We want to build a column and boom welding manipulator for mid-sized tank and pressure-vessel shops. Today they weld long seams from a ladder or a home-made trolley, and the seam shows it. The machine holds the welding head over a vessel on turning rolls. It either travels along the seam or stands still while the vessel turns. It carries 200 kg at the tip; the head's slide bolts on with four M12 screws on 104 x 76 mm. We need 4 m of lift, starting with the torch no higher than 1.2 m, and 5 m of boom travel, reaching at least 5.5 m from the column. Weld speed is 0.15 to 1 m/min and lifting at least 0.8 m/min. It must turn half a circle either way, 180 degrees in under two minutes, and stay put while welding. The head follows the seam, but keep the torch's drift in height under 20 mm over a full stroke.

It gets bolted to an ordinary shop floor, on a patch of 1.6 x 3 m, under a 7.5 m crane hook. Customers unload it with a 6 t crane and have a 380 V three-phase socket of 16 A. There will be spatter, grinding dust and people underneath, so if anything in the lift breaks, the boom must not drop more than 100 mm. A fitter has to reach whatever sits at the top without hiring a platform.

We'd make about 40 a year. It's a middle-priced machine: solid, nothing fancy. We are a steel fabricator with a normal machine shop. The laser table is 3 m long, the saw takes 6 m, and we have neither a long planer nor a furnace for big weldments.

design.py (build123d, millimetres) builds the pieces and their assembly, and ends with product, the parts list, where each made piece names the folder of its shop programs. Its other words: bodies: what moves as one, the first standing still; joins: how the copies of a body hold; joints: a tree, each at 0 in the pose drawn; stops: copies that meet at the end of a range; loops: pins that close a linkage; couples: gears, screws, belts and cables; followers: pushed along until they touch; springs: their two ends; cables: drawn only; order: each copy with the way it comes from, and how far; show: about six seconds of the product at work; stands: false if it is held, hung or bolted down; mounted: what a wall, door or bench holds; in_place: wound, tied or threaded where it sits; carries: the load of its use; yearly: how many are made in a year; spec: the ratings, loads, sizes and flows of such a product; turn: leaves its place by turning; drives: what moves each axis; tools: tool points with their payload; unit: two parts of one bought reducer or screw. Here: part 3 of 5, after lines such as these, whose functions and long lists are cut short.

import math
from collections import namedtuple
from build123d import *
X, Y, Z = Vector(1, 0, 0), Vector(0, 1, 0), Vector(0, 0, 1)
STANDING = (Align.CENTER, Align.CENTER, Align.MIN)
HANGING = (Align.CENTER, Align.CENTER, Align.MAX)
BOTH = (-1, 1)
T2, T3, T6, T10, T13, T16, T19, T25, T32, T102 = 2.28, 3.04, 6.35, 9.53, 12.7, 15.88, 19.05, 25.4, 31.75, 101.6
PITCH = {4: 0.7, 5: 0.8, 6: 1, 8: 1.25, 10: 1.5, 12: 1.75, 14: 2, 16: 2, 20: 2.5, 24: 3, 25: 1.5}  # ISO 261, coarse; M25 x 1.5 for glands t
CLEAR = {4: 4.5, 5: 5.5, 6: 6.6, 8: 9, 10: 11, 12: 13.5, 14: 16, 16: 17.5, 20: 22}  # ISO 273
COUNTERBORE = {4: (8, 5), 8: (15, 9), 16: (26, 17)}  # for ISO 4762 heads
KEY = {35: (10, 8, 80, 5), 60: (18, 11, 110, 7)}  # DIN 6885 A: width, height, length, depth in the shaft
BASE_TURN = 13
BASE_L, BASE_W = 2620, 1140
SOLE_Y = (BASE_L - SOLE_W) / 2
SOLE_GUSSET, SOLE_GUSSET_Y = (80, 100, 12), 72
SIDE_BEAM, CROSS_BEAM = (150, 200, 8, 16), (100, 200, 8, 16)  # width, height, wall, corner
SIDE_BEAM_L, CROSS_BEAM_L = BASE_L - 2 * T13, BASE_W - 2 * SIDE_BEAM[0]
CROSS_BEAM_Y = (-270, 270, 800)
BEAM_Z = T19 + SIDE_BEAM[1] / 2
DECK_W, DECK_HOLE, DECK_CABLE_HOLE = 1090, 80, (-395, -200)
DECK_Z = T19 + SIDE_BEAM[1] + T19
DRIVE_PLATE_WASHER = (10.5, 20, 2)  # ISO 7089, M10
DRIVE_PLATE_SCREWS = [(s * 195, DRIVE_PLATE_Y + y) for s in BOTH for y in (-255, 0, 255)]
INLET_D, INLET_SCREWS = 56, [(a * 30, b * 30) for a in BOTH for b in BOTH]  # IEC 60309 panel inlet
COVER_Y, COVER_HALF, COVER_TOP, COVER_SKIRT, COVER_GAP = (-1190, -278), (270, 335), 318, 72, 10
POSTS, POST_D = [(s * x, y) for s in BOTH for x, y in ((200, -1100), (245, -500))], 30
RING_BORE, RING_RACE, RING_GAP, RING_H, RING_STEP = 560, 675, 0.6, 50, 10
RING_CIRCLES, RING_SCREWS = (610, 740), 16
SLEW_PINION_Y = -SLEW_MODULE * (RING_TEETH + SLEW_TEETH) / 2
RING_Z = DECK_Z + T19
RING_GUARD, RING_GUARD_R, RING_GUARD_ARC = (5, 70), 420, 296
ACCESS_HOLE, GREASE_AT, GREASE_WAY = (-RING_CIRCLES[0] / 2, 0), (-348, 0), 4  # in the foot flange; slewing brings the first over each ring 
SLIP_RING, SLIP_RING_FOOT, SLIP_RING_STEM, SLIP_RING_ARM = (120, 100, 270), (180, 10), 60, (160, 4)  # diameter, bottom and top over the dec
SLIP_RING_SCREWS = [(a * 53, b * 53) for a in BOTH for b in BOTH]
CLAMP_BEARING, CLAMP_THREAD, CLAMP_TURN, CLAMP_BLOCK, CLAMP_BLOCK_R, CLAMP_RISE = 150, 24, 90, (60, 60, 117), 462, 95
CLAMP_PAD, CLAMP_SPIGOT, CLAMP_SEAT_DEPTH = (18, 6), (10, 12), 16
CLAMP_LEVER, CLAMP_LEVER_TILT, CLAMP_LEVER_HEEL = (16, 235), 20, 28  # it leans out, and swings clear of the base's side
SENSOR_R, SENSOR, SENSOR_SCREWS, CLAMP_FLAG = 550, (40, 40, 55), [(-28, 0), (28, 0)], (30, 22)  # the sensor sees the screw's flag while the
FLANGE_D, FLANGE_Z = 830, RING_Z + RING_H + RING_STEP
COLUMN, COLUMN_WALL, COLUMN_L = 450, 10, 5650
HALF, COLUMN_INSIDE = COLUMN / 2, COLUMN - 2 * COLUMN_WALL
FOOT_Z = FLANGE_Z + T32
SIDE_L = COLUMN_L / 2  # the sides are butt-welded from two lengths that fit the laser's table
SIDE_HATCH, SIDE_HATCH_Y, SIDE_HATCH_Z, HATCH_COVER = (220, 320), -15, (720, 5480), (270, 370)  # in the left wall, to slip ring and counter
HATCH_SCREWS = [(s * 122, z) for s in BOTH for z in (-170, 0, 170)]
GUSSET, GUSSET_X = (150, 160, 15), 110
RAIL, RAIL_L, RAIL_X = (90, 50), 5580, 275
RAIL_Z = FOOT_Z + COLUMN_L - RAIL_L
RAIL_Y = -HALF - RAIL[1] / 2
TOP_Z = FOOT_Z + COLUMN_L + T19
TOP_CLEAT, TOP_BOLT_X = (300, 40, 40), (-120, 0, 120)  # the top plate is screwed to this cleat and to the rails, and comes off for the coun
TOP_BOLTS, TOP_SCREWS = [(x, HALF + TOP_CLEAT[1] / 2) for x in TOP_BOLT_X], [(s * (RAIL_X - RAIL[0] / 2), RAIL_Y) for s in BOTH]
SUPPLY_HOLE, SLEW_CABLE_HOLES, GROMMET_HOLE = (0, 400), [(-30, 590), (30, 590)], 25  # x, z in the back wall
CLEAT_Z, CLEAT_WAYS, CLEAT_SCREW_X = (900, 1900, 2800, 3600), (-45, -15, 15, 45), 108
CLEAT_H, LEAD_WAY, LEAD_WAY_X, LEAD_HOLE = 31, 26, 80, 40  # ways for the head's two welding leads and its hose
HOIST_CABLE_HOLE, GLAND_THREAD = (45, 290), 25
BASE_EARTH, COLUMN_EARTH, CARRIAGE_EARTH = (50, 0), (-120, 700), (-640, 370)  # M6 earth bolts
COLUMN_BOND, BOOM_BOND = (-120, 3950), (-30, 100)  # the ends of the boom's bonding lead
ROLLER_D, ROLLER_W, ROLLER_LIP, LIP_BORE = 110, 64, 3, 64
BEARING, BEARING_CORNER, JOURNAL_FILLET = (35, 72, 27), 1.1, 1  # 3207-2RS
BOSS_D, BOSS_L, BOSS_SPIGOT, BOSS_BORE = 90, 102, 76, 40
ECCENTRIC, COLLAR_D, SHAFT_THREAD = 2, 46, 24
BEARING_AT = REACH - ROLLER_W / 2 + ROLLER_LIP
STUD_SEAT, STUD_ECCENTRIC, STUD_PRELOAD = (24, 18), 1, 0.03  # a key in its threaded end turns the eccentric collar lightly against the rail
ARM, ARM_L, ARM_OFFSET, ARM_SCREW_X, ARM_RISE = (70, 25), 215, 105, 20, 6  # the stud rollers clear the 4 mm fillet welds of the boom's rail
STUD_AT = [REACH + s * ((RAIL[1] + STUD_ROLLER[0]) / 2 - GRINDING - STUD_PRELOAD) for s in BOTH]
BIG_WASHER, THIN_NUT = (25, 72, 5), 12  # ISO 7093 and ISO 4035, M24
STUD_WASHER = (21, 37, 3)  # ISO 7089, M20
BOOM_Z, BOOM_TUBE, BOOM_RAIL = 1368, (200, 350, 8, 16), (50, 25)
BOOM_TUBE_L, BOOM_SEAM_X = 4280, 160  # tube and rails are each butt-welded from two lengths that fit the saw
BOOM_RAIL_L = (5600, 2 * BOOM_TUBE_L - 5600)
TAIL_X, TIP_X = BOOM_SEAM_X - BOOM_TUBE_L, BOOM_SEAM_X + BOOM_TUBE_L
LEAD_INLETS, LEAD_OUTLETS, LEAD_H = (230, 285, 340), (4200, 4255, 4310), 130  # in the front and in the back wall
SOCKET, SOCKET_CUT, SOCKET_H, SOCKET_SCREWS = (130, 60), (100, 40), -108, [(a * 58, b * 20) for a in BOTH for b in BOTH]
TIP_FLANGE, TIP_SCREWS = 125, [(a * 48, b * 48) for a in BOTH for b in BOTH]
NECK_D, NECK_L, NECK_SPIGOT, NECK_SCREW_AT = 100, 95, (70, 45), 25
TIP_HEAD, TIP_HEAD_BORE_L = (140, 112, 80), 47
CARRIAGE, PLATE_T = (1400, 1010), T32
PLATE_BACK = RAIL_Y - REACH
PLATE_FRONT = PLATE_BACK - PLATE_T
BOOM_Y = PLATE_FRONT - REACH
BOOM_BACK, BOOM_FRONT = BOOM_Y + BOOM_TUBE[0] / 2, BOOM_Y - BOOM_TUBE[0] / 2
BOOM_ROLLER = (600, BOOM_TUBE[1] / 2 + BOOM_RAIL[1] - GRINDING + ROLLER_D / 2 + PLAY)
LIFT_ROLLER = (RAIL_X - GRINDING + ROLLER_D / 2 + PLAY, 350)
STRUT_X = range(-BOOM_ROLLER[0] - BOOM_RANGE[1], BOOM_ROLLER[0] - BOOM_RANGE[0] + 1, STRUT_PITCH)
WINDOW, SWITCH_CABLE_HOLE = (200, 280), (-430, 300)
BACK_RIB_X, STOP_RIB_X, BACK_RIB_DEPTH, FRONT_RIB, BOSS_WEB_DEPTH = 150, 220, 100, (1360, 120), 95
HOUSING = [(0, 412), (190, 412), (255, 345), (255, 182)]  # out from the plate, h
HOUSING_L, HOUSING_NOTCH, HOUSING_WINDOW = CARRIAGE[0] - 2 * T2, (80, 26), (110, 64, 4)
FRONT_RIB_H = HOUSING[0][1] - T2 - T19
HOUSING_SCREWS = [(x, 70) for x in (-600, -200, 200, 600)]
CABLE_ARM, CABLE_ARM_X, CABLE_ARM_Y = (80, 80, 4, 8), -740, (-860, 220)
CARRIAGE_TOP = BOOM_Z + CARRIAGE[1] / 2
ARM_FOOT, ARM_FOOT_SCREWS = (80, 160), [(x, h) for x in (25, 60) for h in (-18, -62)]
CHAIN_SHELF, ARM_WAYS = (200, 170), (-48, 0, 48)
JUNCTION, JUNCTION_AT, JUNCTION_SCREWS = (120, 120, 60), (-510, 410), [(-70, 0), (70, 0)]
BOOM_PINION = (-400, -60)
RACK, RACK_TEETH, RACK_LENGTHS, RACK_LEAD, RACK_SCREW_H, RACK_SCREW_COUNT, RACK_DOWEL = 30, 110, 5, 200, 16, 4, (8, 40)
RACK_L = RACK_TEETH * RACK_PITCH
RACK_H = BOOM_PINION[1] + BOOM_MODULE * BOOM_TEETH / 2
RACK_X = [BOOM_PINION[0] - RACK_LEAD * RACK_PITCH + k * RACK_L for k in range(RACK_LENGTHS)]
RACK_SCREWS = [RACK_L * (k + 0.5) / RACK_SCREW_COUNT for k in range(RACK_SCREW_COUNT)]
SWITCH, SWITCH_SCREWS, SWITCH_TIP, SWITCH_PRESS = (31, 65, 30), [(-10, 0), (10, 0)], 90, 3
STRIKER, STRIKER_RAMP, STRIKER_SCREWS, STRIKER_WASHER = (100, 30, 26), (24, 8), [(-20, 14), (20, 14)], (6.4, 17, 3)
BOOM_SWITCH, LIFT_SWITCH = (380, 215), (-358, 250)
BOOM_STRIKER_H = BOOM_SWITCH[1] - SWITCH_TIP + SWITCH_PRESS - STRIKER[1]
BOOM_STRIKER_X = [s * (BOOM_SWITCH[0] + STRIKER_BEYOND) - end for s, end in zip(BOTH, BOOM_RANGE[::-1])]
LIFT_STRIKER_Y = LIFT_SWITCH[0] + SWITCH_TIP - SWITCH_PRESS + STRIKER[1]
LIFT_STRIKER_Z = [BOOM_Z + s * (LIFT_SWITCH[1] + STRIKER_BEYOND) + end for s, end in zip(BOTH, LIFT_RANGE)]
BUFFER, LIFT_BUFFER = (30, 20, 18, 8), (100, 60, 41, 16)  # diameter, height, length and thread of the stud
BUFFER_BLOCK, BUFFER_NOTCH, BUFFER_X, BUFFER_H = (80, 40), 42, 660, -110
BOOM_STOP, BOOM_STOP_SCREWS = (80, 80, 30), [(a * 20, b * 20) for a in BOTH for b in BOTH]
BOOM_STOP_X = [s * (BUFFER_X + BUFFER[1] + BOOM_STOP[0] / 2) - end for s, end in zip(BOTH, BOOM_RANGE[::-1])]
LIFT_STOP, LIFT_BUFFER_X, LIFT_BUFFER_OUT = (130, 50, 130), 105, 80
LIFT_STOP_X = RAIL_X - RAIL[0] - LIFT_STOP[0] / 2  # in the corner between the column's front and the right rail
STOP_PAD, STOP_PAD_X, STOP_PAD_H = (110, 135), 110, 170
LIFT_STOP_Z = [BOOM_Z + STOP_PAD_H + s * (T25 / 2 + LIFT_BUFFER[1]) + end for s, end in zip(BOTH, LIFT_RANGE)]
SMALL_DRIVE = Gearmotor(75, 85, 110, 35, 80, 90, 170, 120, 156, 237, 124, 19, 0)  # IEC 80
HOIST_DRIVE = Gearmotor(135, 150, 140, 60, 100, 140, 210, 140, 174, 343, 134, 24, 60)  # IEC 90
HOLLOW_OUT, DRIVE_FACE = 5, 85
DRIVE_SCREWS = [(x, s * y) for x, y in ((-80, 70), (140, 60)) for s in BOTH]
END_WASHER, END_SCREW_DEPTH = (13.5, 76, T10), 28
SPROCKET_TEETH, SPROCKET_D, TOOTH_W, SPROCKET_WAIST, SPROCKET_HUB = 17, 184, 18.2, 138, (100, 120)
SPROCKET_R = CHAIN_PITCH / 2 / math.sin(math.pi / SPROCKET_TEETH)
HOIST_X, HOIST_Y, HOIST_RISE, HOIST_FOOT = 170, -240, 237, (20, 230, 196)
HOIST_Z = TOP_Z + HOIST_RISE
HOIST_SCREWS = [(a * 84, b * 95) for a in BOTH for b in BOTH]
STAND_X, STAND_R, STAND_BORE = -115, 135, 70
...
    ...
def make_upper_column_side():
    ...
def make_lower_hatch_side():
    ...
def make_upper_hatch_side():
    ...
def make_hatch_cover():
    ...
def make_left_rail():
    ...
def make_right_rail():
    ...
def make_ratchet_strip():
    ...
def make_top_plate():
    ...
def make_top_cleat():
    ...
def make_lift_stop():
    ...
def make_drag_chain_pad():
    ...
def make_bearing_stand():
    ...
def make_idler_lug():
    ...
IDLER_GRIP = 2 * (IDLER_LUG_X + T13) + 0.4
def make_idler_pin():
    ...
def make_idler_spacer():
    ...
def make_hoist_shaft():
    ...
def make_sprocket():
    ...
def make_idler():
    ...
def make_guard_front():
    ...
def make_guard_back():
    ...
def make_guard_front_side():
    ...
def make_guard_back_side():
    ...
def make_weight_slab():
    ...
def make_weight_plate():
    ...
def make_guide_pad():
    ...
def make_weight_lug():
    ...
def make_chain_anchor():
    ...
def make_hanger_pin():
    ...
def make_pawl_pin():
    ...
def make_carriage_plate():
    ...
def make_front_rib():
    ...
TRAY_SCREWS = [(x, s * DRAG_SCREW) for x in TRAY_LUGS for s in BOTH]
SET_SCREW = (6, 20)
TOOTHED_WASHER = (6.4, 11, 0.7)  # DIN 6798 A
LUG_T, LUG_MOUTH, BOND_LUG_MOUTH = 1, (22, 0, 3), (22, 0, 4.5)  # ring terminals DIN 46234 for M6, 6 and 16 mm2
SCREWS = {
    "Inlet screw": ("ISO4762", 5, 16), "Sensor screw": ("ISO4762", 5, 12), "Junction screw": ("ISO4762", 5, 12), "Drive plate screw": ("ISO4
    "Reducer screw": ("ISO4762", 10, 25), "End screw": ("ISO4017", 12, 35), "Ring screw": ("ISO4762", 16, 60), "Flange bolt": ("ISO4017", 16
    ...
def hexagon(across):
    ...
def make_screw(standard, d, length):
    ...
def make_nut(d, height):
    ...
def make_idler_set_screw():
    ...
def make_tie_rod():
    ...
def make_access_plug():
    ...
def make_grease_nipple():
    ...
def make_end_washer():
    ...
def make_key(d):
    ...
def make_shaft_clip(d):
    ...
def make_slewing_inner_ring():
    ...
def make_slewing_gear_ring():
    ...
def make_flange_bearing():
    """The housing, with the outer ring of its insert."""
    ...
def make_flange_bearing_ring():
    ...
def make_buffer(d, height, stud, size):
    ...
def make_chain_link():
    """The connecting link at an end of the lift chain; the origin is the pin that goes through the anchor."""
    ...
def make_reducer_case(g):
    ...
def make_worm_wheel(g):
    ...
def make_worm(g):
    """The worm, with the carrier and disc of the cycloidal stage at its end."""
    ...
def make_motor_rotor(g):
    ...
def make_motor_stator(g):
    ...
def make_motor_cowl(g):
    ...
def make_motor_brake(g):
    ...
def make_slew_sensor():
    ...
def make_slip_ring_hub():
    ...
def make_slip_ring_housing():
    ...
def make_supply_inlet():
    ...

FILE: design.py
def make_cable_cleat():
    with BuildPart() as cleat:
        add(plate(2 * CLEAT_SCREW_X + 20, 25, CLEAT_H, corner=4, bore=CLEAR[6], bores=[(s * CLEAT_SCREW_X, 0) for s in BOTH]))
        with BuildSketch(Plane.XZ):
            with Locations(*[(x, 0) for x in CLEAT_WAYS]):
                SlotOverall(36, 16, rotation=90)
            with Locations(*[(s * LEAD_WAY_X, 0) for s in BOTH]):
                SlotOverall(48, LEAD_WAY, rotation=90)
        extrude(amount=20, both=True, mode=Mode.SUBTRACT)
    return cleat.part


def make_p_clip_band():
    r, b = P_CLIP_D / 2 + P_CLIP_LINER + P_CLIP_T / 2, P_CLIP_BEND + P_CLIP_T / 2  # to the middle of the band: the loop, the upper leg's bend
    zl, zu = r + P_CLIP_T / 2, 1.5 * P_CLIP_T + 0.2
    fall = math.asin((zl - zu - b) / (r + b))
    xb = (r + b) * math.cos(fall)
    deg = math.degrees(fall)
    with BuildPart() as band:
        with BuildLine(Plane.XZ) as path:
            Line((P_CLIP_END, P_CLIP_T / 2), (0, P_CLIP_T / 2))
            CenterArc((0, zl), r, -90, -270 - deg)
            CenterArc((xb, zu + b), b, 180 - deg, 90 + deg)
            Line((xb, zu), (P_CLIP_END, zu))
        with BuildSketch(Plane(origin=(P_CLIP_END, 0, P_CLIP_T / 2), x_dir=(0, 1, 0), z_dir=(-1, 0, 0))):
            Rectangle(P_CLIP_W, P_CLIP_T)
        sweep(path=path.line)
        with Locations((P_CLIP_HX, 0)):
            Cylinder(P_CLIP_HOLE / 2, 10, mode=Mode.SUBTRACT)
        fillet(band.edges().filter_by(Axis.Z).group_by(Axis.X)[-1], 0.4 * P_CLIP_W)  # the legs' rounded ends
    return band.part


def make_p_clip_liner():
    r = P_CLIP_D / 2 + P_CLIP_LINER  # the band's inside
    zl = r + P_CLIP_T
    with BuildPart() as liner:
        with BuildSketch(Plane.YZ) as channel:  # a channel that grips the band's edges
            with Locations((0, (P_CLIP_T + P_CLIP_LINER - 0.8) / 2)):
                Rectangle(P_CLIP_WIDE, P_CLIP_T + P_CLIP_LINER + 0.8)
            with Locations((0, P_CLIP_T / 2)):
                Rectangle(P_CLIP_W + 0.1, P_CLIP_T + 0.1, mode=Mode.SUBTRACT)
            with Locations((0, -0.5)):
                Rectangle(P_CLIP_W - 4, 1.2, mode=Mode.SUBTRACT)
        extrude(amount=P_CLIP_RUN)
        revolve(channel.sketch, axis=Axis((0, 0, zl), (0, 1, 0)), revolution_arc=P_CLIP_ARC)
        split(bisect_by=Plane.XY)  # the screw presses the lips flat on the face below
    return liner.part


def make_cabinet():
    """The origin is the middle of the lower back edge; the door's side faces +y."""
    width, depth, height = CABINET
    with BuildPart() as case:
        with Locations((0, depth / 2, height / 2)):
            Box(*CABINET)
            Box(*(size - 2 * CABINET_WALL for size in CABINET), mode=Mode.SUBTRACT)
        with Locations((0, depth, height / 2)):
            Box(width - 2 * CABINET_LIP, 10, height - 2 * CABINET_LIP, mode=Mode.SUBTRACT)
        with Locations((0, PANEL_Y - 1, height / 2)):
            Box(PANEL[0], 2, PANEL[1])  # mounting plate on four studs
        with Locations(*[(a * (PANEL[0] / 2 - 15), PANEL_Y / 2, height / 2 + b * (PANEL[1] / 2 - 15)) for a in BOTH for b in BOTH]):
            Cylinder(6, PANEL_Y - 1, rotation=(90, 0, 0))
        with Locations(*[(0, PANEL_Y, z) for z in DIN_Z]):
            Box(PANEL[0], 6.5, 27, align=(Align.CENTER, Align.MIN, Align.CENTER))
            with Locations((0, 7, 0)):
                Box(PANEL[0], 1, 35)
        with BuildSketch(Plane.YZ.offset(width / 2)):
            with Locations(*GLANDS):
                Circle(GLAND_THREAD / 2 + 0.2)
            with Locations(VENT_AT):
                Rectangle(VENT_CUT, VENT_CUT)
        extrude(amount=-CABINET_WALL, mode=Mode.SUBTRACT)
        with Locations((-width / 2, *FAN_AT)):
            Box(2 * CABINET_WALL, VENT_CUT, VENT_CUT, mode=Mode.SUBTRACT)
        with Locations((-width / 2, *EARTH_GLAND)):
            Cylinder(EARTH_GLAND_THREAD / 2 + 0.2, 2 * CABINET_WALL, rotation=(0, 90, 0), mode=Mode.SUBTRACT)
        with Locations(*CABINET_SCREWS):
            Cylinder(CLEAR[6] / 2, 2 * CABINET_WALL, mode=Mode.SUBTRACT)
        with Locations(*[(STAY_X + x, 0, STAY_Z - drop - CABINET_Z) for x, drop in STAY_SCREWS]):
            Cylinder(CLEAR[6] / 2, 2 * CABINET_WALL, rotation=(90, 0, 0), mode=Mode.SUBTRACT)
        with Locations(*SPARE_ENTRIES):
            Cylinder(LEAD_HOLE / 2, 2 * CABINET_WALL, rotation=(90, 0, 0), mode=Mode.SUBTRACT)
        with Locations(EARTH_STUD[:2]):
            Cylinder(3, EARTH_STUD[2], align=STANDING)
        with Locations(*[(*HINGE_AT, z) for z in HINGE_Z]):
            Cylinder(7, 30, align=HANGING)
            Cylinder(3, 25, align=STANDING)
            with Locations((4, -15, 0)):
                Box(8, 30, 30, align=HANGING)
    return case.part


DOOR_FACE = CABINET[1] + DOOR_T


def make_cabinet_door():
    width, depth, height = CABINET
    with BuildPart() as door:
        with Locations((0, depth, height / 2)):
            Box(width - 2, DOOR_T, height - 2, align=(Align.CENTER, Align.MIN, Align.CENTER))
            Box(width - 6, DOOR_T - 2, height - 6, align=(Align.CENTER, Align.MIN, Align.CENTER), mode=Mode.SUBTRACT)
        with Locations(*[(x, DOOR_FACE, z) for x, z in (*DOOR_HOLES.values(), LOCK_AT)]):
            Cylinder(11.15, 6, rotation=(90, 0, 0), mode=Mode.SUBTRACT)
        with Locations((EARTH_STUD[0], DOOR_FACE, DIN_Z[2])):
            Cylinder(3, DOOR_STUD_L, rotation=(90, 0, 0), align=STANDING)  # earth stud
        with Locations(*[(*HINGE_AT, z) for z in HINGE_Z]):
            Cylinder(7, 30, align=STANDING)
            Box(10, 8, 30, align=(Align.MIN, Align.CENTER, Align.MIN))
            Cylinder(3.05, 26, align=STANDING, mode=Mode.SUBTRACT)
    return door.part


def make_door_lock():
    with BuildPart() as lock:
        add(turned(stepped(-DOOR_T, (14, -2.05), (22.2, 0), (28, 5), edge=0.5)))
        add(ring(5, 14, 5), mode=Mode.SUBTRACT)
        Box(2, 9, 5, align=STANDING)  # the key's two bits
    return lock.part


def make_lock_tongue():
    """It lies behind the cabinet's lip."""
    behind = -DOOR_T - CABINET_WALL
    with BuildPart() as tongue:
        add(Pos(0, 0, behind) * ring(14, 28, -behind - 2.05))
        with Locations((-14, 0, behind)):
            Box(49, 18, 3, align=(Align.MIN, Align.CENTER, Align.MAX))
    return tongue.part


def door_control(head, depth=CONTROL_DEPTH):
    """A 22 mm control whose contacts lie in its threaded barrel."""
    return turned(stepped(-depth, (22, 0), *head, edge=0.5))


def make_isolator_contacts():
    with BuildPart() as block:
        add(make_switchgear("Isolator contacts"))
        Box(ISOLATOR_SHAFT, ISOLATOR_SHAFT, DOOR_FACE - PANEL_Y - 14, align=STANDING)  # the shaft to the handle on the door
    return block.part


def make_button():
    return door_control([(29, 9), (23, 12)])


def make_emergency_stop():
    return door_control([(60, 1), (29, 12), (18, 20), (40, 32)])


def make_isolator():
    with BuildPart() as isolator:
        add(door_control([(56, 18)], 14))
        with Locations((20, 0, 18)):
            Box(90, 20, 20, align=STANDING)
        Box(ISOLATOR_SHAFT + 1, ISOLATOR_SHAFT + 1, 14, align=HANGING, mode=Mode.SUBTRACT)
    return isolator.part


def make_pendant():
    """Six direction buttons, a speed knob and an emergency stop."""
    with BuildPart() as pendant:
        add(plate(*PENDANT, corner=12))
        with Locations((0, 0, PENDANT[2])):
            with Locations((0, -45)):
                with GridLocations(40, 40, 2, 3):
                    Cylinder(13, 8, align=STANDING)
            with Locations((0, 40)):
                Cylinder(14, 18, align=STANDING)
            with Locations((0, 90)):
                add(turned(stepped(0, (22, 12), (40, 26))))
    return pendant.part


def make_cable_gland(d=GLAND_THREAD, length=26, bore=17):
    with BuildPart() as gland:
        add(turned(stepped(-9, (d, 0), (d + 3, length), edge=1)))
        extrude(hexagon(d + 5), amount=6)
        Hole(bore / 2)
    return gland.part


def make_vent():
    with BuildPart() as vent:
        add(plate(VENT, VENT, 6, corner=6))
        Box(VENT_CUT - 0.4, VENT_CUT - 0.4, 14, align=HANGING)
        with Locations((0, 0, -CABINET_WALL)):
            Box(20, VENT_CUT + 1, 2, align=HANGING)  # catches
        with GridLocations(0, 11, 1, 8):
            Box(VENT_CUT - 10, 6, 40, mode=Mode.SUBTRACT)
    return vent.part


def make_filter_fan():
    with BuildPart() as fan:
        add(make_vent())
        with BuildSketch(Plane.XY.offset(-FAN[1])):
            RectangleRounded(FAN[0], FAN[0], 5)
            Circle(FAN[0] / 2 - 2, mode=Mode.SUBTRACT)
            Circle(FAN[0] / 5)
            with PolarLocations(FAN[0] / 4, 7):
                Rectangle(FAN[0] / 2 - 2, 3)
        extrude(amount=25)
    return fan.part


def make_switchgear(name):
    """A device that clips on the 35 mm rail; the rail's face is z = 0."""
    width, height, depth = SWITCHGEAR[name][:3]
    with BuildPart() as device:
        Box(width, height, 0.75 * depth, align=STANDING)
        Box(width, 0.55 * height, depth, align=STANDING)
        Box(width, 42, 3, align=HANGING)
        Box(width, 35.1, 1.05, align=HANGING, mode=Mode.SUBTRACT)
        Box(width, 34, 3, align=HANGING, mode=Mode.SUBTRACT)
    return device.part


# ---------------------------------------------------------------- where each copy lies

def at(x, y, z, up=Z, along=None):
    """A place whose z axis points up and whose x axis points along."""
    return Plane((x, y, z), x_dir=along or (Y if abs(up.X) > 0.5 else X), z_dir=up).location


def on(places, points, z=0):
    return [place * Pos(x, y, z) for place in places for x, y in points]


def up_by(places, *heights):
    return [place * Pos(0, 0, z) for place in places for z in heights]


# A drag chain lies in the xy plane of its place; from its first pin it runs towards -x, bends, and returns in a long arc to its last pin.
# Its first links lie still over the whole travel.
DragChain = namedtuple("DragChain", "place first last links still start end")
DRAG_CHAINS = {
    "boom": DragChain(at(0, TRAY_Y, 0, -Y), (TRAY_X[1] + TRAY_LUGS[-1] + DRAG_BAR_AT - DRAG_PITCH, TRAY_Z + T2 + DRAG_H / 2),
                      (BOOM_DRAG_END_X, CARRIAGE_TOP + CABLE_ARM[1] + T6 + DRAG_H / 2), range(1, 35), 3, "boom", "carriage"),
    "lift": DragChain(at(0, LIFT_DRAG_Y, 0, -Y, Z), (LIFT_DRAG_Z + DRAG_BAR_AT - DRAG_PITCH, HALF + T13 + DRAG_H / 2),
                      (CARRIAGE_TOP + CABLE_ARM[1] / 2 - DRAG_BAR_AT, CARRIAGE[0] / 2 - T13 - DRAG_H / 2), range(35, 59), 0, "column", "carriage"),
}

def drag_pins(axis, travel=0):
    """Where the pins of a drag chain lie when its axis has moved so far."""
    chain = DRAG_CHAINS[axis]
    (x0, y0), (x1, y1) = chain.first, chain.last
    x1 += -travel if chain.start == axis else travel
    bend, rise = (x0 + x1 - len(chain.links) * DRAG_PITCH + math.pi * DRAG_R) / 2, y1 - y0 - DRAG_R

    def point(s):
        radius = ((x1 - bend) ** 2 + rise ** 2 - DRAG_R ** 2) / 2 / (rise - DRAG_R)
        sag, turn = math.atan2(x1 - bend, radius - rise), (s + bend - x0) / DRAG_R
        if turn < 0:
            return x0 - s, y0
        if turn < math.pi - sag:
            return bend - DRAG_R * math.sin(turn), y0 + DRAG_R * (1 - math.cos(turn))
        sag -= (turn + sag - math.pi) * DRAG_R / radius
        return x1 - radius * math.sin(sag), y1 - radius * (1 - math.cos(sag))

    for _ in range(20):
        s, pins = 0, [chain.first]
        for _ in chain.links:
            for _ in range(6):
                s += DRAG_PITCH - math.dist(point(s), pins[-1])
            pins.append(point(s))
        bend += (pins[-1][0] - x1) / -2
    return pins


def drag_headings(axis, travel=0):
    pins = drag_pins(axis, travel)
    return [math.degrees(math.atan2(b[1] - a[1], b[0] - a[0])) for a, b in zip(pins, pins[1:])]


def drag_bends(axis, travel=0):
    headings = drag_headings(axis, travel)
    return [b - a for a, b in zip([180, *headings], headings)]


DRAG_LINKS = [chain.place * Pos(*pin) * Rot(0, 0, heading) for axis, chain in DRAG_CHAINS.items() for pin, heading in zip(drag_pins(axis), drag_headings(axis))]
DRAG_ENDS = {axis: [chain.place * Pos(*chain.first) * Rot(0, 0, 180) * Pos(-DRAG_PITCH), chain.place * Pos(*chain.last)] for axis, chain in DRAG_CHAINS.items()}
BASE, FLIP = Rot(0, 0, BASE_TURN), Rot(180, 0, 0)
INLET_AT = BASE * at(0, BASE_L / 2, BEAM_Z, Y, -X)
CLAMP_LINE = BASE * Rot(0, 0, CLAMP_BEARING)
SENSOR_AT = CLAMP_LINE * at(SENSOR_R, 0, DECK_Z, Z, Y)
CLAMP = CLAMP_LINE * at(FLANGE_D / 2 + PITCH[CLAMP_THREAD] * CLAMP_TURN / 360 + CLAMP_PAD[1], 0, DECK_Z + CLAMP_RISE, X, Z)
HATCHES = [at(-HALF, SIDE_HATCH_Y, z, -X) for z in SIDE_HATCH_Z]
SLEW_DRIVE = BASE * at(0, SLEW_PINION_Y, DECK_Z - DRIVE_FACE, Z, -X)
SLEW_OUTPUT = SLEW_DRIVE * Rot(0, 0, -90)
BOOM_DRIVE = at(BOOM_PINION[0], PLATE_BACK + DRIVE_FACE, BOOM_Z + BOOM_PINION[1], -Y, Z)
HOIST = at(HOIST_X, HOIST_Y, HOIST_Z, X, -Z)
HOIST_AXIS = HOIST * Pos(0, 0, -HOIST_X)
FAR_BEARING = at(STAND_X, HOIST_Y, HOIST_Z, -X)
IDLER_AXIS = at(0, -SPROCKET_R, TOP_Z + IDLER_RISE, X)
PIVOT = at(0, PIVOT_Y, PIVOT_Z, X)
EYES = [PIVOT * Pos(*PAWL_EYE), at(0, 0, WEIGHT_TOP + WEIGHT_LUG[1], X)]
ANCHORS = [Pos(eye.position - Z * ANCHOR_EYES[0]) for eye in EYES]
BUSH = at(0, PLATE_BACK, BOOM_Z + BUSH_H, Y)
# Roller sets 1 to 4 run on the column, 5 to 8 on the boom; x lies along the rail, y points away from it, z away from the plate.
SETS = [at(a * LIFT_ROLLER[0], PLATE_BACK, BOOM_Z + b * LIFT_ROLLER[1], Y, Z * a) for a in BOTH for b in BOTH]
SETS += [at(b * BOOM_ROLLER[0], PLATE_FRONT, BOOM_Z + a * BOOM_ROLLER[1], -Y, X * a) for a in BOTH for b in BOTH]
ROLLERS = [place * Pos(ECCENTRIC, 0, BEARING_AT) for place in SETS]
ARMS = [place * Pos(way * ARM_OFFSET, ARM_RISE + ARM[1] / 2 - ROLLER_D / 2) for place, way in zip(SETS, (1, -1, -1, 1, -1, 1, 1, -1))]
STUDS = [arm * at(STUD_ECCENTRIC, -ARM[1] / 2, z, Y) for arm in ARMS for z in STUD_AT]
BEARING_PAIRS = ROLLERS + up_by([IDLER_AXIS], -BEARING[2])
HOUSINGS = [at(0, PLATE_FRONT, BOOM_Z, Z * s, X * -s) for s in BOTH]
SWITCHES = [at(-BACK_RIB_X, LIFT_SWITCH[0], BOOM_Z + s * LIFT_SWITCH[1], -X, Z) for s in BOTH] + [at(s * BOOM_SWITCH[0], PLATE_FRONT, BOOM_Z + BOOM_SWITCH[1], -Y, -X) for s in BOTH]
STRIKERS = [at(RAIL[0] - RAIL_X, LIFT_STRIKER_Y, z, X, Z) for z in LIFT_STRIKER_Z] + [at(x, BOOM_BACK, BOOM_Z + BOOM_STRIKER_H, Y, -X) for x in BOOM_STRIKER_X]
LIFT_STOPS = [at(LIFT_STOP_X, -HALF, z + s * LIFT_STOP[1] / 2, -Y) for s, z in zip(BOTH, LIFT_STOP_Z)]
BUFFER_BLOCKS = [at(s * BUFFER_X, PLATE_FRONT, BOOM_Z + BUFFER_H, -Y, Z * -s) for s in BOTH]
PAWL_SENSOR_AT = at(0, PIVOT_Y + PAWL_HEEL - PAWL_SENSOR_GAP, BOOM_Z + PAWL_SENSOR_H, -Y)
BOOM_STOPS = [at(x, BOOM_BACK, BOOM_Z + BUFFER_H, Y) for x in BOOM_STOP_X]
RACKS = [at(x, BOOM_BACK, BOOM_Z + RACK_H, Y) for x in RACK_X]
ARM_FOOT_AT = at(-CARRIAGE[0] / 2, PLATE_BACK + T13, CARRIAGE_TOP, -Y)
JUNCTION_BOX = at(JUNCTION_AT[0], PLATE_BACK, BOOM_Z + JUNCTION_AT[1], Y)
TIP = at(TIP_X, BOOM_Y, BOOM_Z, X)
HEAD = TIP * Pos(0, 0, 2 * T13 + NECK_L)
TRAYS = [at(x, TRAY_Y, TRAY_Z) for x in TRAY_X]
DRAG_PADS = [at(-HALF, LIFT_DRAG_Y, LIFT_DRAG_Z, -X), at(-CARRIAGE[0] / 2, LIFT_DRAG_Y, CARRIAGE_TOP + CABLE_ARM[1] / 2, X)]
BOOM_DRAG_SCREWS = on([Pos((end * Pos(DRAG_BAR_AT)).position) for end in DRAG_ENDS["boom"]], [(0, s * DRAG_SCREW) for s in BOTH], DRAG_BAR[1] - DRAG_H / 2)
SOCKET_AT = TIP * Pos(0, SOCKET_H, T13)
WEIGHT_PLATES = [at(0, 0, WEIGHT_Z + T19, -Z), at(0, 0, WEIGHT_TOP - T19)]
PADS = [place * Rot(0, 0, 90 * k) * Pos(PAD_AT, PAD_AT, T19) for place in WEIGHT_PLATES for k in range(4)]
TIES = [(s * TIE_X, 0) for s in BOTH]
LADDER_PADS = [at(s * LADDER_PAD_X, HALF, z, Y, X * s) for s in BOTH for z in STAND_OFF_Z]
HOOP_Y = STILE_Y - STILE[1] / 2 + STILE[3]
CASE, STAY = at(0, CABINET_Y, CABINET_Z), at(STAY_X, HALF, STAY_Z, Y)
CONTROLS = {name: CASE * at(x, DOOR_FACE, z, Y, -X) for name, (x, z) in DOOR_HOLES.items()}
LOCK = CASE * at(LOCK_AT[0], DOOR_FACE, LOCK_AT[1], Y)
PENDANT_AT = CASE * at(-CABINET[0] / 2, CABINET[1] / 2, PENDANT_Z, -X, -Y)
CLEATS = [at(0, HALF, z, Y) for z in CLEAT_Z]
SUPPLY_CLIPS = [at(SUPPLY_CLIP_X, y, SHELF_TOP - T6, -Z) for y in SUPPLY_CLIP_Y]
GLAND_PLACES = [CASE * at(CABINET[0] / 2, y, z, X) for y, z in GLANDS]
EARTH_GLAND_AT = CASE * at(-CABINET[0] / 2, *EARTH_GLAND, -X)
EARTHS = {"base": INLET_AT * at(*BASE_EARTH, -T13, -Z, Y), "column": at(COLUMN_EARTH[0], HALF, COLUMN_EARTH[1], Y, -X), "carriage": at(CARRIAGE_EARTH[0], PLATE_BACK, BOOM_Z + CARRIAGE_EARTH[1], Y),
          "cabinet": CASE * at(*EARTH_STUD[:2], CABINET_WALL, Z, Y), "door": CASE * at(EARTH_STUD[0], DOOR_FACE - 2, DIN_Z[2], -Y, -Z),
          "column bond": at(COLUMN_BOND[0], HALF, COLUMN_BOND[1], Y, -X), "boom bond": at(BOOM_BOND[0], BOOM_FRONT, BOOM_Z + BOOM_BOND[1], -Y)}
EARTH_LUGS = up_by(EARTHS.values(), TOOTHED_WASHER[2])
HOLLOW_ENDS = [place * FLIP * Pos(0, 0, SMALL_DRIVE.w / 2 + HOLLOW_OUT) for place in (SLEW_OUTPUT, BOOM_DRIVE)] + [HOIST * Pos(0, 0, HOIST_DRIVE.w / 2 + HOLLOW_OUT)]
GEARMOTORS = {"Slew": (SMALL_DRIVE, SLEW_DRIVE), "Boom": (SMALL_DRIVE, BOOM_DRIVE), "Hoist": (HOIST_DRIVE, HOIST)}
GEARMOTOR_PARTS = ("reducer", "worm wheel", "worm", "motor", "motor rotor", "motor cowl")

PLACES = {
    "Sole": [BASE * Pos(0, k * SOLE_Y) for k in (-1, 0, 1)],
    "Sole gusset": [BASE * at(a * BASE_W / 2, k * SOLE_Y + b * SOLE_GUSSET_Y + a * T13 / 2, T19, Y * -a, X * a) for k in (-1, 0, 1) for a in BOTH for b in BOTH],
    "Side beam": [BASE * at(s * (BASE_W - SIDE_BEAM[0]) / 2, -SIDE_BEAM_L / 2, BEAM_Z, Y) for s in BOTH],
    "Cross beam": [BASE * at(-CROSS_BEAM_L / 2, y, BEAM_Z, X) for y in CROSS_BEAM_Y],
    "Deck": up_by([BASE], DECK_Z - T19),
    "Front end plate": [BASE * at(0, -SIDE_BEAM_L / 2, T19, -Y)],
    "Rear end plate": [BASE * at(0, SIDE_BEAM_L / 2, T19, Y, -X)],
    "Ring seat": up_by([BASE], DECK_Z),
    "Ring guard": [BASE * Pos(0, 0, DECK_Z + RING_GUARD[1] / 2) * Rot(0, 0, 90 - RING_GUARD_ARC / 2)],
    "Cover post": on([BASE], POSTS, DECK_Z),
    "Supply inlet": [INLET_AT],
    "Inlet screw": on([INLET_AT], INLET_SCREWS, 6),
    "Slew sensor": [SENSOR_AT],
    "Sensor screw": on([SENSOR_AT], SENSOR_SCREWS, 4),
    "Drive plate": up_by([BASE], DECK_Z),
    "Drive plate washer": on([BASE], DRIVE_PLATE_SCREWS, DECK_Z + T13),
    "Drive plate screw": on([BASE], DRIVE_PLATE_SCREWS, DECK_Z + T13 + DRIVE_PLATE_WASHER[2]),
    "Clamp block": [CLAMP_LINE * Pos(CLAMP_BLOCK_R, 0, DECK_Z)],
    "Clamp screw": [CLAMP],
    "Clamp pad": [CLAMP],
    "Clamp lever": [CLAMP * at(*(LEVER_START + LEVER_WAY * CLAMP_LEVER[0] / 2), LEVER_WAY, Y)],
    "Clamp flag": [CLAMP_LINE * at(SENSOR_R, -T13 / 2, DECK_Z + CLAMP_RISE - CLAMP_THREAD / 2, Y)],
    "Slip ring hub": up_by([BASE], DECK_Z),
    "Slip ring housing": [Pos(0, 0, DECK_Z)],
    "Slip ring screw": on([BASE], SLIP_RING_SCREWS, DECK_Z + SLIP_RING_FOOT[1]) + [Pos(-SLIP_RING_ARM[0], 0, FOOT_Z)],
    **{f"{axis} {part}": [place] for axis, (_, place) in GEARMOTORS.items() for part in GEARMOTOR_PARTS},
    "Slew worm wheel": [SLEW_OUTPUT],
    "Hoist brake": [HOIST],
    "Reducer screw": on([SLEW_DRIVE * FLIP, BOOM_DRIVE * FLIP], DRIVE_SCREWS, 12 - DRIVE_FACE),
    "Slew pinion": [SLEW_OUTPUT],
    "Boom pinion": [BOOM_DRIVE],
    "Pinion key": [place * at(SMALL_DRIVE.bore / 2 - KEY[SMALL_DRIVE.bore][3], 0, 0, X, Z) for place in (SLEW_OUTPUT, BOOM_DRIVE)],
    "End washer": HOLLOW_ENDS,
    "End screw": up_by(HOLLOW_ENDS, END_WASHER[2]),
    "Slewing inner ring": up_by([BASE], RING_Z),
    "Slewing gear ring": [Pos(0, 0, RING_Z)],
    "Ring screw": on([BASE], bolt_circle(RING_CIRCLES[0]), RING_Z + RING_H - COUNTERBORE[16][1]),
    "Slew cover": up_by([BASE], COVER_TOP - T3),
    "Cover screw": on([BASE], POSTS, COVER_TOP),
    "Foot flange": [Pos(0, 0, FLANGE_Z)],
    "Flange bolt": on([Pos()], bolt_circle(RING_CIRCLES[1]), FOOT_Z),
    "Access plug": [Pos(*ACCESS_HOLE, FOOT_Z)],
    "Grease nipple": [Pos(*GREASE_AT, FOOT_Z)],
    "Crush post": on([Pos()], CRUSH_POSTS, FOOT_Z),
    "Column front": [Pos(0, COLUMN_WALL / 2 - HALF, FOOT_Z)],
    "Column back": [Pos(0, HALF - COLUMN_WALL / 2, FOOT_Z)],
    "Lower column side": [at(HALF - T10, 0, FOOT_Z, X)],
    "Upper column side": [at(HALF - T10, 0, FOOT_Z + SIDE_L, X)],
    "Lower hatch side": [at(-HALF, 0, FOOT_Z, X)],
    "Upper hatch side": [at(-HALF, 0, FOOT_Z + SIDE_L, X)],
    "Hatch cover": HATCHES,
    "Hatch screw": on(HATCHES, HATCH_SCREWS, T3),
    "Parking bolt": [at(PARKING_X, HALF, PARKING_Z[0], Y)],
    "Foot gusset": [Rot(0, 0, 90 * k) * at(HALF, s * GUSSET_X + T13 / 2, FOOT_Z, -Y) for k in range(4) for s in BOTH],
    "Left rail": [Pos(RAIL[0] / 2 - RAIL_X, RAIL_Y, RAIL_Z)],
    "Right rail": [Pos(RAIL_X - RAIL[0] / 2, RAIL_Y, RAIL_Z)],
    "Ratchet strip": [at(T19 / 2, -HALF, RATCHET_Z + k * RATCHET_TEETH * RATCHET_PITCH, -X, -Y) for k in range(RATCHET_LENGTHS)],
    "Top plate": [Pos(0, 0, TOP_Z - T19)],
    "Top cleat": [Pos(0, HALF + TOP_CLEAT[1] / 2, TOP_Z - T19 - TOP_CLEAT[2])],
    "Top bolt": on([Pos()], TOP_BOLTS, TOP_Z),
    "Top screw": on([Pos()], TOP_SCREWS, TOP_Z),
    "Lift stop": LIFT_STOPS,
    "Lift buffer": [at(LIFT_BUFFER_X, -HALF - LIFT_BUFFER_OUT, z, Z * -s) for s, z in zip(BOTH, LIFT_STOP_Z)],
    "Drag chain pad": DRAG_PADS,
    "Bearing stand": [at(STAND_X, HOIST_Y, HOIST_Z, X)],
    "Idler lug": up_by([IDLER_AXIS], -IDLER_LUG_X - T13, IDLER_LUG_X),
    "Idler": [IDLER_AXIS],
    "Idler pin": [IDLER_AXIS],
    "Idler set screw": on([Pos(IDLER_AXIS.position)], [(s * (IDLER_LUG_X + T13 / 2), 0) for s in BOTH], BEARING[0] / 2 + SET_SCREW[1]),
    "Idler spacer": up_by([IDLER_AXIS * FLIP, IDLER_AXIS], BEARING[2]),
    "Hoist shaft": [HOIST_AXIS],
    "Sprocket": [HOIST_AXIS],
    "Hoist key": [HOIST_AXIS * at(HOIST_DRIVE.bore / 2 - KEY[HOIST_DRIVE.bore][3], 0, x, X, Z) for x in (0, HOIST_X)],
    "Sprocket circlip": up_by([HOIST_AXIS * FLIP], SPROCKET_HUB[1] / 2),
    "Hoist bolt": on([Pos(HOIST_X, HOIST_Y)], HOIST_SCREWS, TOP_Z + HOIST_FOOT[0]),
    "Flange bearing": [FAR_BEARING],
    "Flange bearing ring": [FAR_BEARING],
    "Bearing bolt": on([FAR_BEARING], UNIT_SCREWS, 18),
    "Guard front": [Pos(0, 0, TOP_Z)],
    "Guard back": [Pos(0, 0, TOP_Z)],
    **{name: [at(x, 0, TOP_Z, X) for x in (-GUARD_W / 2 - T2, GUARD_W / 2)] for name in ("Guard front side", "Guard back side")},
    "Guard screw": on([Pos()], GUARD_SCREWS, TOP_Z + T2),
    "Weight plate": WEIGHT_PLATES,
    "Weight slab": [Pos(0, 0, WEIGHT_Z + T19 + k * T102) for k in range(SLABS)],
    "Weight lug": up_by(EYES[1:], -T32 / 2),
    "Tie rod": on([Pos()], TIES, (WEIGHT_Z + WEIGHT_TOP + TIE_L) / 2),
    "Tie nut": on(WEIGHT_PLATES, TIES, T19),
    "Tie lock nut": on(WEIGHT_PLATES, TIES, T19 + TIE_NUT),
    "Guide pad": PADS,
    "Pad washer": on(PADS, PAD_SCREWS, PAD_T),
    "Pad screw": on(PADS, PAD_SCREWS, PAD_T + PAD_WASHER[2]),
    "Chain anchor": ANCHORS,
    "Chain link": up_by(ANCHORS, ANCHOR_EYES[1]),
    "Hanger pin": EYES,
    "Pin circlip": up_by([pin * turn for pin in EYES for turn in (FLIP, Pos())], PIN_GRIP / 2),
    "Pawl pin": [PIVOT],
    "Pawl circlip": up_by([PIVOT * FLIP, PIVOT], PIN_GRIP / 2),
    "Carriage plate": [at(0, PLATE_BACK, BOOM_Z, -Y)],
    "Front rib": up_by(HOUSINGS, FRONT_RIB_H),
    "Boss web": [place * at(-T19 / 2, BOSS_D / 2, 0, X) for place in SETS[4:]],
    "Switch rib": [at(T19 - BACK_RIB_X, PLATE_BACK, BOOM_Z, -X, Z)],
    "Stop rib": [at(STOP_RIB_X, PLATE_BACK, BOOM_Z, -X, Z)],
    "Stop pad": [Pos(STOP_PAD_X, PLATE_BACK, BOOM_Z + STOP_PAD_H - T25 / 2)],
    "Stop web": [at(STOP_PAD_X + STOP_PAD[0] / 2 + T13, PLATE_BACK, BOOM_Z + STOP_PAD_H, -X, Z)],
    "Hanger cheek": up_by([PIVOT], -CHEEK_X - T16, CHEEK_X),
    "Buffer block": BUFFER_BLOCKS,
    "Buffer": [place * at(0, 0, T32 / 2, Y) for place in BUFFER_BLOCKS],
    "Roller boss": SETS,
    "Eccentric shaft": SETS,
    "Roller": up_by(ROLLERS, -ROLLER_LIP),
    "Bearing inner ring": up_by(BEARING_PAIRS, 0, BEARING[2]),
    "Bearing outer ring": up_by(BEARING_PAIRS, 0, BEARING[2]),
    "Bore circlip": up_by(BEARING_PAIRS, 2 * BEARING[2]),
    "Shaft circlip": up_by(ROLLERS, 2 * BEARING[2]) + up_by([IDLER_AXIS * FLIP, IDLER_AXIS], IDLER_GRIP / 2),
    "Shaft washer": up_by([place * FLIP for place in SETS], PLATE_T),
    "Shaft nut": up_by([place * FLIP for place in SETS], PLATE_T + BIG_WASHER[2], PLATE_T + BIG_WASHER[2] + THIN_NUT),
    "Roller arm": ARMS,
    "Arm screw": on([arm * FLIP for arm in ARMS], [(s * ARM_SCREW_X, 0) for s in BOTH], PLATE_T),
    "Roller stud": STUDS,
    "Stud roller": STUDS,
    "Stud washer": up_by(STUDS, ARM[1]),
    "Stud nut": up_by(STUDS, ARM[1] + STUD_WASHER[2]),
    "Pawl": up_by([PIVOT], -PAWL_T / 2),
    "Plunger bush": [BUSH],
    "Plunger": up_by([BUSH], BUSH_OUT - PLUNGER_L),
    "Plunger spring": up_by([BUSH], BUSH_OUT - BUSH_DEPTH),
    "Pawl sensor": [PAWL_SENSOR_AT],
    "Sensor nut": [at(0, PLATE_FRONT, BOOM_Z + PAWL_SENSOR_H, -Y)],
    "Sensor gland": [at(SENSOR_GLAND_X, PLATE_BACK, BOOM_Z + PAWL_SENSOR_H, Y)],
    "Limit switch": SWITCHES,
    "Switch plunger": SWITCHES,
    "Switch screw": on(SWITCHES, SWITCH_SCREWS, SWITCH[2] - COUNTERBORE[4][1]),
    "Striker": STRIKERS,
    "Striker washer": on(STRIKERS, STRIKER_SCREWS, STRIKER[2]),
    "Striker screw": on(STRIKERS, STRIKER_SCREWS, STRIKER[2] + STRIKER_WASHER[2]),
    "Lower housing": HOUSINGS[:1],
    "Upper housing": HOUSINGS[1:],
    "Housing end": [place * at(x, 0, 0, X) for place in HOUSINGS for x in (-HOUSING_L / 2 - T2, HOUSING_L / 2)],
    "Housing screw": on(HOUSINGS, HOUSING_SCREWS, HOUSING[0][1]),
    "Cable arm": [at(CABLE_ARM_X, CABLE_ARM_Y[0], CARRIAGE_TOP + CABLE_ARM[1] / 2, Y)],
    "Arm foot": [ARM_FOOT_AT],
    "Arm foot screw": on([ARM_FOOT_AT * FLIP], [(x, -h) for x, h in ARM_FOOT_SCREWS]),
    "Chain shelf": [Pos(BOOM_DRAG_END_X, TRAY_Y, CARRIAGE_TOP + CABLE_ARM[1])],
    "Arm cap": [at(CABLE_ARM_X, CABLE_ARM_Y[0], CARRIAGE_TOP + CABLE_ARM[1] / 2, -Y)],
    "Junction box": [JUNCTION_BOX],
    "Junction screw": on([JUNCTION_BOX], JUNCTION_SCREWS, 4),
    "Tail tube": [Pos(TAIL_X, BOOM_Y, BOOM_Z)],
    "Tip tube": [Pos(BOOM_SEAM_X, BOOM_Y, BOOM_Z)],
    "Boom strut": [Pos(x, BOOM_Y, BOOM_Z - BOOM_TUBE[1] / 2) for x in STRUT_X],
    "Long boom rail": [at(TAIL_X, BOOM_Y, BOOM_Z + s * (BOOM_TUBE[1] + BOOM_RAIL[1]) / 2, X, Y * s) for s in BOTH],
    "Short boom rail": [at(TAIL_X + BOOM_RAIL_L[0], BOOM_Y, BOOM_Z + s * (BOOM_TUBE[1] + BOOM_RAIL[1]) / 2, X, Y * s) for s in BOTH],
    "Tail plate": [at(TAIL_X, BOOM_Y, BOOM_Z, -X)],
    "Tip plate": [TIP],
    "Head socket": [SOCKET_AT],
    "Socket screw": on([SOCKET_AT], SOCKET_SCREWS, 4),
    "Tip flange": up_by([TIP], T13),
    "Tip screw": on([TIP], TIP_SCREWS, 2 * T13),
    "Tip neck": up_by([TIP], 2 * T13),
    "Tip head": [HEAD],
    "Head bolt": [HEAD * at(0, s * TIP_HEAD[1] / 2, NECK_SCREW_AT, Y * s) for s in BOTH],
    "Rack": RACKS,
    "Rack screw": on(RACKS, [(x, -RACK_SCREW_H) for x in RACK_SCREWS], RACK - COUNTERBORE[8][1]),
    "Rack dowel": on(RACKS, [(RACK_L / 2, -RACK_SCREW_H)], RACK - RACK_DOWEL[1]),
    "Boom stop": BOOM_STOPS,
    "Stop screw": on(BOOM_STOPS, BOOM_STOP_SCREWS, BOOM_STOP[2] - COUNTERBORE[8][1]),
    "Tray lug": [at(start + x, BOOM_FRONT, TRAY_Z - T13, Z, -X) for start in TRAY_X for x in TRAY_LUGS],
    "Tray": TRAYS,
    "Tray screw": on(TRAYS, TRAY_SCREWS, T2)[:-2],
    "Drag link": DRAG_LINKS,
    "Drag chain foot": [*DRAG_ENDS["lift"], DRAG_ENDS["boom"][0]],
    "Drag chain saddle": DRAG_ENDS["boom"][1:],
    "Drag chain screw": on(DRAG_PADS, [(s * DRAG_SCREW, 0) for s in BOTH], T13 + DRAG_BAR[1]) + BOOM_DRAG_SCREWS[:2],
    "Saddle screw": BOOM_DRAG_SCREWS[2:],
    "Stile": [Pos(s * STILE_X, STILE_Y, STILE_Z) for s in BOTH],
    "Rung": [at(-RUNG_L / 2, STILE_Y, RUNG_Z + k * RUNG_PITCH, X) for k in range(RUNGS)],
    "Stand off": [at(s * STILE_X, HALF + T6, z, Y) for s in BOTH for z in STAND_OFF_Z],
    "Ladder pad": LADDER_PADS,
    "Ladder bolt": on(LADDER_PADS, LADDER_SCREWS, T6),
    "Hoop": [Pos(0, HOOP_Y, HOOP_Z + k * HOOP_PITCH) for k in range(HOOPS)],
    "Cage strap": [Pos(s * (HOOP_R + (HOOP[0] + STRAP[0]) / 2), HOOP_Y + HOOP_CENTRE, HOOP_Z - HOOP[1] / 2) for s in BOTH],
    "Shelf": [at(0, SHELF_Y, SHELF_TOP, Z, Y)],
    "Shelf cheek": [at(x, 0, 0, X) for x in (-HALF - T10, HALF)],
    "Shelf bolt": [at(s * (HALF + T10), y, z, X * s) for s in BOTH for y, z in SHELF_SCREWS],
    "Cabinet spacer": on([CASE], CABINET_SCREWS, -CABINET_SPACER[2]),
    "Cabinet": [CASE],
    "Cabinet door": [CASE],
    "Stay washer": on([STAY], STAY_SCREWS, STAY_L + CABINET_WALL),
    "Cabinet screw": on([CASE], CABINET_SCREWS, CABINET_WALL),
    "Cabinet stay": [STAY],
    "Stay bolt": on([STAY], STAY_SCREWS, T6) + [place * FLIP for place in on([STAY], STAY_SCREWS, STAY_L - T6)],
    "Stay nut": on([STAY], STAY_SCREWS, STAY_L + CABINET_WALL + STAY_WASHER[2]),
    "Door lock": [LOCK],
    "Lock tongue": [LOCK],
    **{name: [place] for name, place in CONTROLS.items()},
    "Panel nut": up_by([place * FLIP for place in CONTROLS.values()], 2),
    "Pendant": [PENDANT_AT],
    **{name: [CASE * at(x, PANEL_Y + 7.5, z, Y, -X) for x in xs] for name, (*_, xs, z) in SWITCHGEAR.items()},
    "Vent": [CASE * at(CABINET[0] / 2, *VENT_AT, X)],
    "Filter fan": [CASE * at(-CABINET[0] / 2, *FAN_AT, -X, -Y)],
    "Cable gland": [*GLAND_PLACES, at(*HOIST_CABLE_HOLE, TOP_Z)],
    "Gland nut": up_by([place * FLIP for place in GLAND_PLACES], CABINET_WALL),
    "Twin gland": [at(SWITCH_CABLE_HOLE[0], PLATE_BACK, BOOM_Z + SWITCH_CABLE_HOLE[1], Y)],
    "Earth gland": [EARTH_GLAND_AT],
    "Earth gland nut": up_by([EARTH_GLAND_AT * FLIP], CABINET_WALL),
    "Earth washer": list(EARTHS.values()),
    "Earth lug": EARTH_LUGS[:5],
    "Bond lug": EARTH_LUGS[5:],
    "Earth bolt": up_by(EARTH_LUGS[:3] + EARTH_LUGS[5:], LUG_T),

    "Earth nut": up_by(EARTH_LUGS[3:5], LUG_T),
    "Duct grommet": [BASE * at(0, y + s * CROSS_BEAM[0] / 2, BEAM_Z, Y * s) for y in CROSS_BEAM_Y for s in BOTH],
    "Deck grommet": on([BASE], [DECK_CABLE_HOLE], DECK_Z),
    "Cabinet grommet": [CASE * at(*entry, -Y) for entry in SPARE_ENTRIES],
    "Arm grommet": [Pos(CABLE_ARM_X, TRAY_Y + y, CARRIAGE_TOP + CABLE_ARM[1] + T6) for y in ARM_WAYS],
    "Lead grommet": [at(x, BOOM_FRONT, BOOM_Z + LEAD_H, -Y) for x in LEAD_INLETS] + [at(x, BOOM_BACK, BOOM_Z + LEAD_H, Y) for x in LEAD_OUTLETS],
    "Column grommet": [at(x, HALF, z, Y) for x, z in (SUPPLY_HOLE, *SLEW_CABLE_HOLES)],
    "Boom grommet": [at(BOOM_CABLE_HOLE[0], BOOM_FRONT, BOOM_Z + BOOM_CABLE_HOLE[1], -Y)],
    "Cable cleat": CLEATS,
    "Cleat screw": on(CLEATS, [(s * CLEAT_SCREW_X, 0) for s in BOTH], CLEAT_H),
    "P-clip band": SUPPLY_CLIPS,
    "P-clip liner": SUPPLY_CLIPS,
    "Clip washer": on(SUPPLY_CLIPS, [(P_CLIP_HX, 0)], CLIP_LEGS),
    "Clip screw": on(SUPPLY_CLIPS, [(P_CLIP_HX, 0)], CLIP_LEGS + CLIP_WASHER[2]),
}


def placed(name, piece):
    return [place * piece for place in PLACES[name]]


if __name__ == "__main__":
    assembly = Compound(children=[
        *placed("Sole", make_sole()),  # Sole
        *placed("Sole gusset", make_sole_gusset()),  # Sole gusset
        *placed("Side beam", make_side_beam()),  # Side beam
        *placed("Cross beam", make_cross_beam()),  # Cross beam
        *placed("Deck", make_deck()),  # Deck
        *placed("Front end plate", make_front_end_plate()),  # Front end plate
        *placed("Rear end plate", make_rear_end_plate()),  # Rear end plate
        *placed("Ring seat", make_ring_seat()),  # Ring seat
        *placed("Ring guard", make_ring_guard()),  # Ring guard
        *placed("Cover post", make_cover_post()),  # Cover post
        *placed("Supply inlet", make_supply_inlet()),  # Supply inlet
        *placed("Inlet screw", make_screw(*SCREWS["Inlet screw"])),  # Inlet screw
        *placed("Slew sensor", make_slew_sensor()),  # Slew sensor
        *placed("Sensor screw", make_screw(*SCREWS["Sensor screw"])),  # Sensor screw
        *placed("Drive plate", make_drive_plate()),  # Drive plate
        *placed("Drive plate washer", ring(*DRIVE_PLATE_WASHER)),  # Drive plate washer
        *placed("Drive plate screw", make_screw(*SCREWS["Drive plate screw"])),  # Drive plate screw
        *placed("Clamp block", make_clamp_block()),  # Clamp block
        *placed("Clamp screw", make_clamp_screw()),  # Clamp screw
        *placed("Clamp pad", make_clamp_pad()),  # Clamp pad
        *placed("Clamp lever", make_clamp_lever()),  # Clamp lever
        *placed("Clamp flag", make_clamp_flag()),  # Clamp flag
        *placed("Slip ring hub", make_slip_ring_hub()),  # Slip ring hub
        *placed("Slip ring housing", make_slip_ring_housing()),  # Slip ring housing
        *placed("Slip ring screw", make_screw(*SCREWS["Slip ring screw"])),  # Slip ring screw
        *placed("Slew reducer", make_reducer_case(SMALL_DRIVE)),  # Slew reducer
        *placed("Slew worm wheel", make_worm_wheel(SMALL_DRIVE)),  # Slew worm wheel
        *placed("Slew worm", make_worm(SMALL_DRIVE)),  # Slew worm
        *placed("Slew motor", make_motor_stator(SMALL_DRIVE)),  # Slew motor
        *placed("Slew motor rotor", make_motor_rotor(SMALL_DRIVE)),  # Slew motor rotor
        *placed("Slew motor cowl", make_motor_cowl(SMALL_DRIVE)),  # Slew motor cowl
        *placed("Boom reducer", make_reducer_case(SMALL_DRIVE)),  # Boom reducer
        *placed("Boom worm wheel", make_worm_wheel(SMALL_DRIVE)),  # Boom worm wheel
        *placed("Boom worm", make_worm(SMALL_DRIVE)),  # Boom worm
        *placed("Boom motor", make_motor_stator(SMALL_DRIVE)),  # Boom motor
        *placed("Boom motor rotor", make_motor_rotor(SMALL_DRIVE)),  # Boom motor rotor
        *placed("Boom motor cowl", make_motor_cowl(SMALL_DRIVE)),  # Boom motor cowl
        *placed("Hoist reducer", make_reducer_case(HOIST_DRIVE)),  # Hoist reducer
        *placed("Hoist worm wheel", make_worm_wheel(HOIST_DRIVE)),  # Hoist worm wheel
        *placed("Hoist worm", make_worm(HOIST_DRIVE)),  # Hoist worm
        *placed("Hoist motor", make_motor_stator(HOIST_DRIVE)),  # Hoist motor
        *placed("Hoist motor rotor", make_motor_rotor(HOIST_DRIVE)),  # Hoist motor rotor
        *placed("Hoist motor cowl", make_motor_cowl(HOIST_DRIVE)),  # Hoist motor cowl
        *placed("Hoist brake", make_motor_brake(HOIST_DRIVE)),  # Hoist brake
        *placed("Reducer screw", make_screw(*SCREWS["Reducer screw"])),  # Reducer screw
        *placed("Slew pinion", make_slew_pinion()),  # Slew pinion
        *placed("Boom pinion", make_boom_pinion()),  # Boom pinion
        *placed("Pinion key", make_key(SMALL_DRIVE.bore)),  # Pinion key
        *placed("End washer", make_end_washer()),  # End washer
        *placed("End screw", make_screw(*SCREWS["End screw"])),  # End screw
        *placed("Slewing inner ring", make_slewing_inner_ring()),  # Slewing inner ring
        *placed("Slewing gear ring", make_slewing_gear_ring()),  # Slewing gear ring
        *placed("Ring screw", make_screw(*SCREWS["Ring screw"])),  # Ring screw
        *placed("Slew cover", make_slew_cover()),  # Slew cover
        *placed("Cover screw", make_screw(*SCREWS["Cover screw"])),  # Cover screw
        *placed("Foot flange", make_foot_flange()),  # Foot flange
        *placed("Flange bolt", make_screw(*SCREWS["Flange bolt"])),  # Flange bolt
        *placed("Access plug", make_access_plug()),  # Access plug
        *placed("Grease nipple", make_grease_nipple()),  # Grease nipple
        *placed("Crush post", make_crush_post()),  # Crush post
        *placed("Column front", make_column_front()),  # Column front
        *placed("Column back", make_column_back()),  # Column back
        *placed("Lower column side", make_lower_column_side()),  # Lower column side
        *placed("Upper column side", make_upper_column_side()),  # Upper column side
        *placed("Lower hatch side", make_lower_hatch_side()),  # Lower hatch side
        *placed("Upper hatch side", make_upper_hatch_side()),  # Upper hatch side
        *placed("Hatch cover", make_hatch_cover()),  # Hatch cover
        *placed("Hatch screw", make_screw(*SCREWS["Hatch screw"])),  # Hatch screw
        *placed("Parking bolt", make_screw("ISO4017", *PARKING_BOLT)),  # Parking bolt
        *placed("Foot gusset", make_foot_gusset()),  # Foot gusset
        *placed("Left rail", make_left_rail()),  # Left rail
        *placed("Right rail", make_right_rail()),  # Right rail
        *placed("Ratchet strip", make_ratchet_strip()),  # Ratchet strip
        *placed("Top plate", make_top_plate()),  # Top plate
        *placed("Top cleat", make_top_cleat()),  # Top cleat
        *placed("Top bolt", make_screw(*SCREWS["Top bolt"])),  # Top bolt
        *placed("Top screw", make_screw(*SCREWS["Top screw"])),  # Top screw
        *placed("Lift stop", make_lift_stop()),  # Lift stop
        *placed("Lift buffer", make_buffer(*LIFT_BUFFER)),  # Lift buffer
        *placed("Drag chain pad", make_drag_chain_pad()),  # Drag chain pad
        *placed("Bearing stand", make_bearing_stand()),  # Bearing stand
        *placed("Idler lug", make_idler_lug()),  # Idler lug
        *placed("Idler", make_idler()),  # Idler
        *placed("Idler pin", make_idler_pin()),  # Idler pin
        *placed("Idler set screw", make_idler_set_screw()),  # Idler set screw
        *placed("Idler spacer", make_idler_spacer()),  # Idler spacer
        *placed("Hoist shaft", make_hoist_shaft()),  # Hoist shaft
        *placed("Sprocket", make_sprocket()),  # Sprocket
        *placed("Hoist key", make_key(HOIST_DRIVE.bore)),  # Hoist key
        *placed("Sprocket circlip", make_shaft_clip(HOIST_DRIVE.bore)),  # Sprocket circlip
        *placed("Hoist bolt", make_screw(*SCREWS["Hoist bolt"])),  # Hoist bolt
        *placed("Flange bearing", make_flange_bearing()),  # Flange bearing
        *placed("Flange bearing ring", make_flange_bearing_ring()),  # Flange bearing ring
        *placed("Bearing bolt", make_screw(*SCREWS["Bearing bolt"])),  # Bearing bolt
        *placed("Guard front", make_guard_front()),  # Guard front
        *placed("Guard back", make_guard_back()),  # Guard back
        *placed("Guard front side", make_guard_front_side()),  # Guard front side
        *placed("Guard back side", make_guard_back_side()),  # Guard back side
        *placed("Guard screw", make_screw(*SCREWS["Guard screw"])),  # Guard screw
        *placed("Weight plate", make_weight_plate()),  # Weight plate
        *placed("Weight slab", make_weight_slab()),  # Weight slab
        *placed("Weight lug", make_weight_lug()),  # Weight lug
        *placed("Tie rod", make_tie_rod()),  # Tie rod
        *placed("Tie nut", make_nut(20, TIE_NUT)),  # Tie nut
        *placed("Tie lock nut", make_nut(20, 10)),  # Tie lock nut
        *placed("Guide pad", make_guide_pad()),  # Guide pad
        *placed("Pad washer", ring(*PAD_WASHER)),  # Pad washer
        *placed("Pad screw", make_screw(*SCREWS["Pad screw"])),  # Pad screw
        *placed("Chain anchor", make_chain_anchor()),  # Chain anchor
        *placed("Chain link", make_chain_link()),  # Chain link
        *placed("Hanger pin", make_hanger_pin()),  # Hanger pin
        *placed("Pin circlip", make_shaft_clip(PIN_D)),  # Pin circlip
        *placed("Pawl pin", make_pawl_pin()),  # Pawl pin
        *placed("Pawl circlip", make_shaft_clip(PIVOT_D)),  # Pawl circlip
        *placed("Carriage plate", make_carriage_plate()),  # Carriage plate
        *placed("Front rib", make_front_rib()),  # Front rib
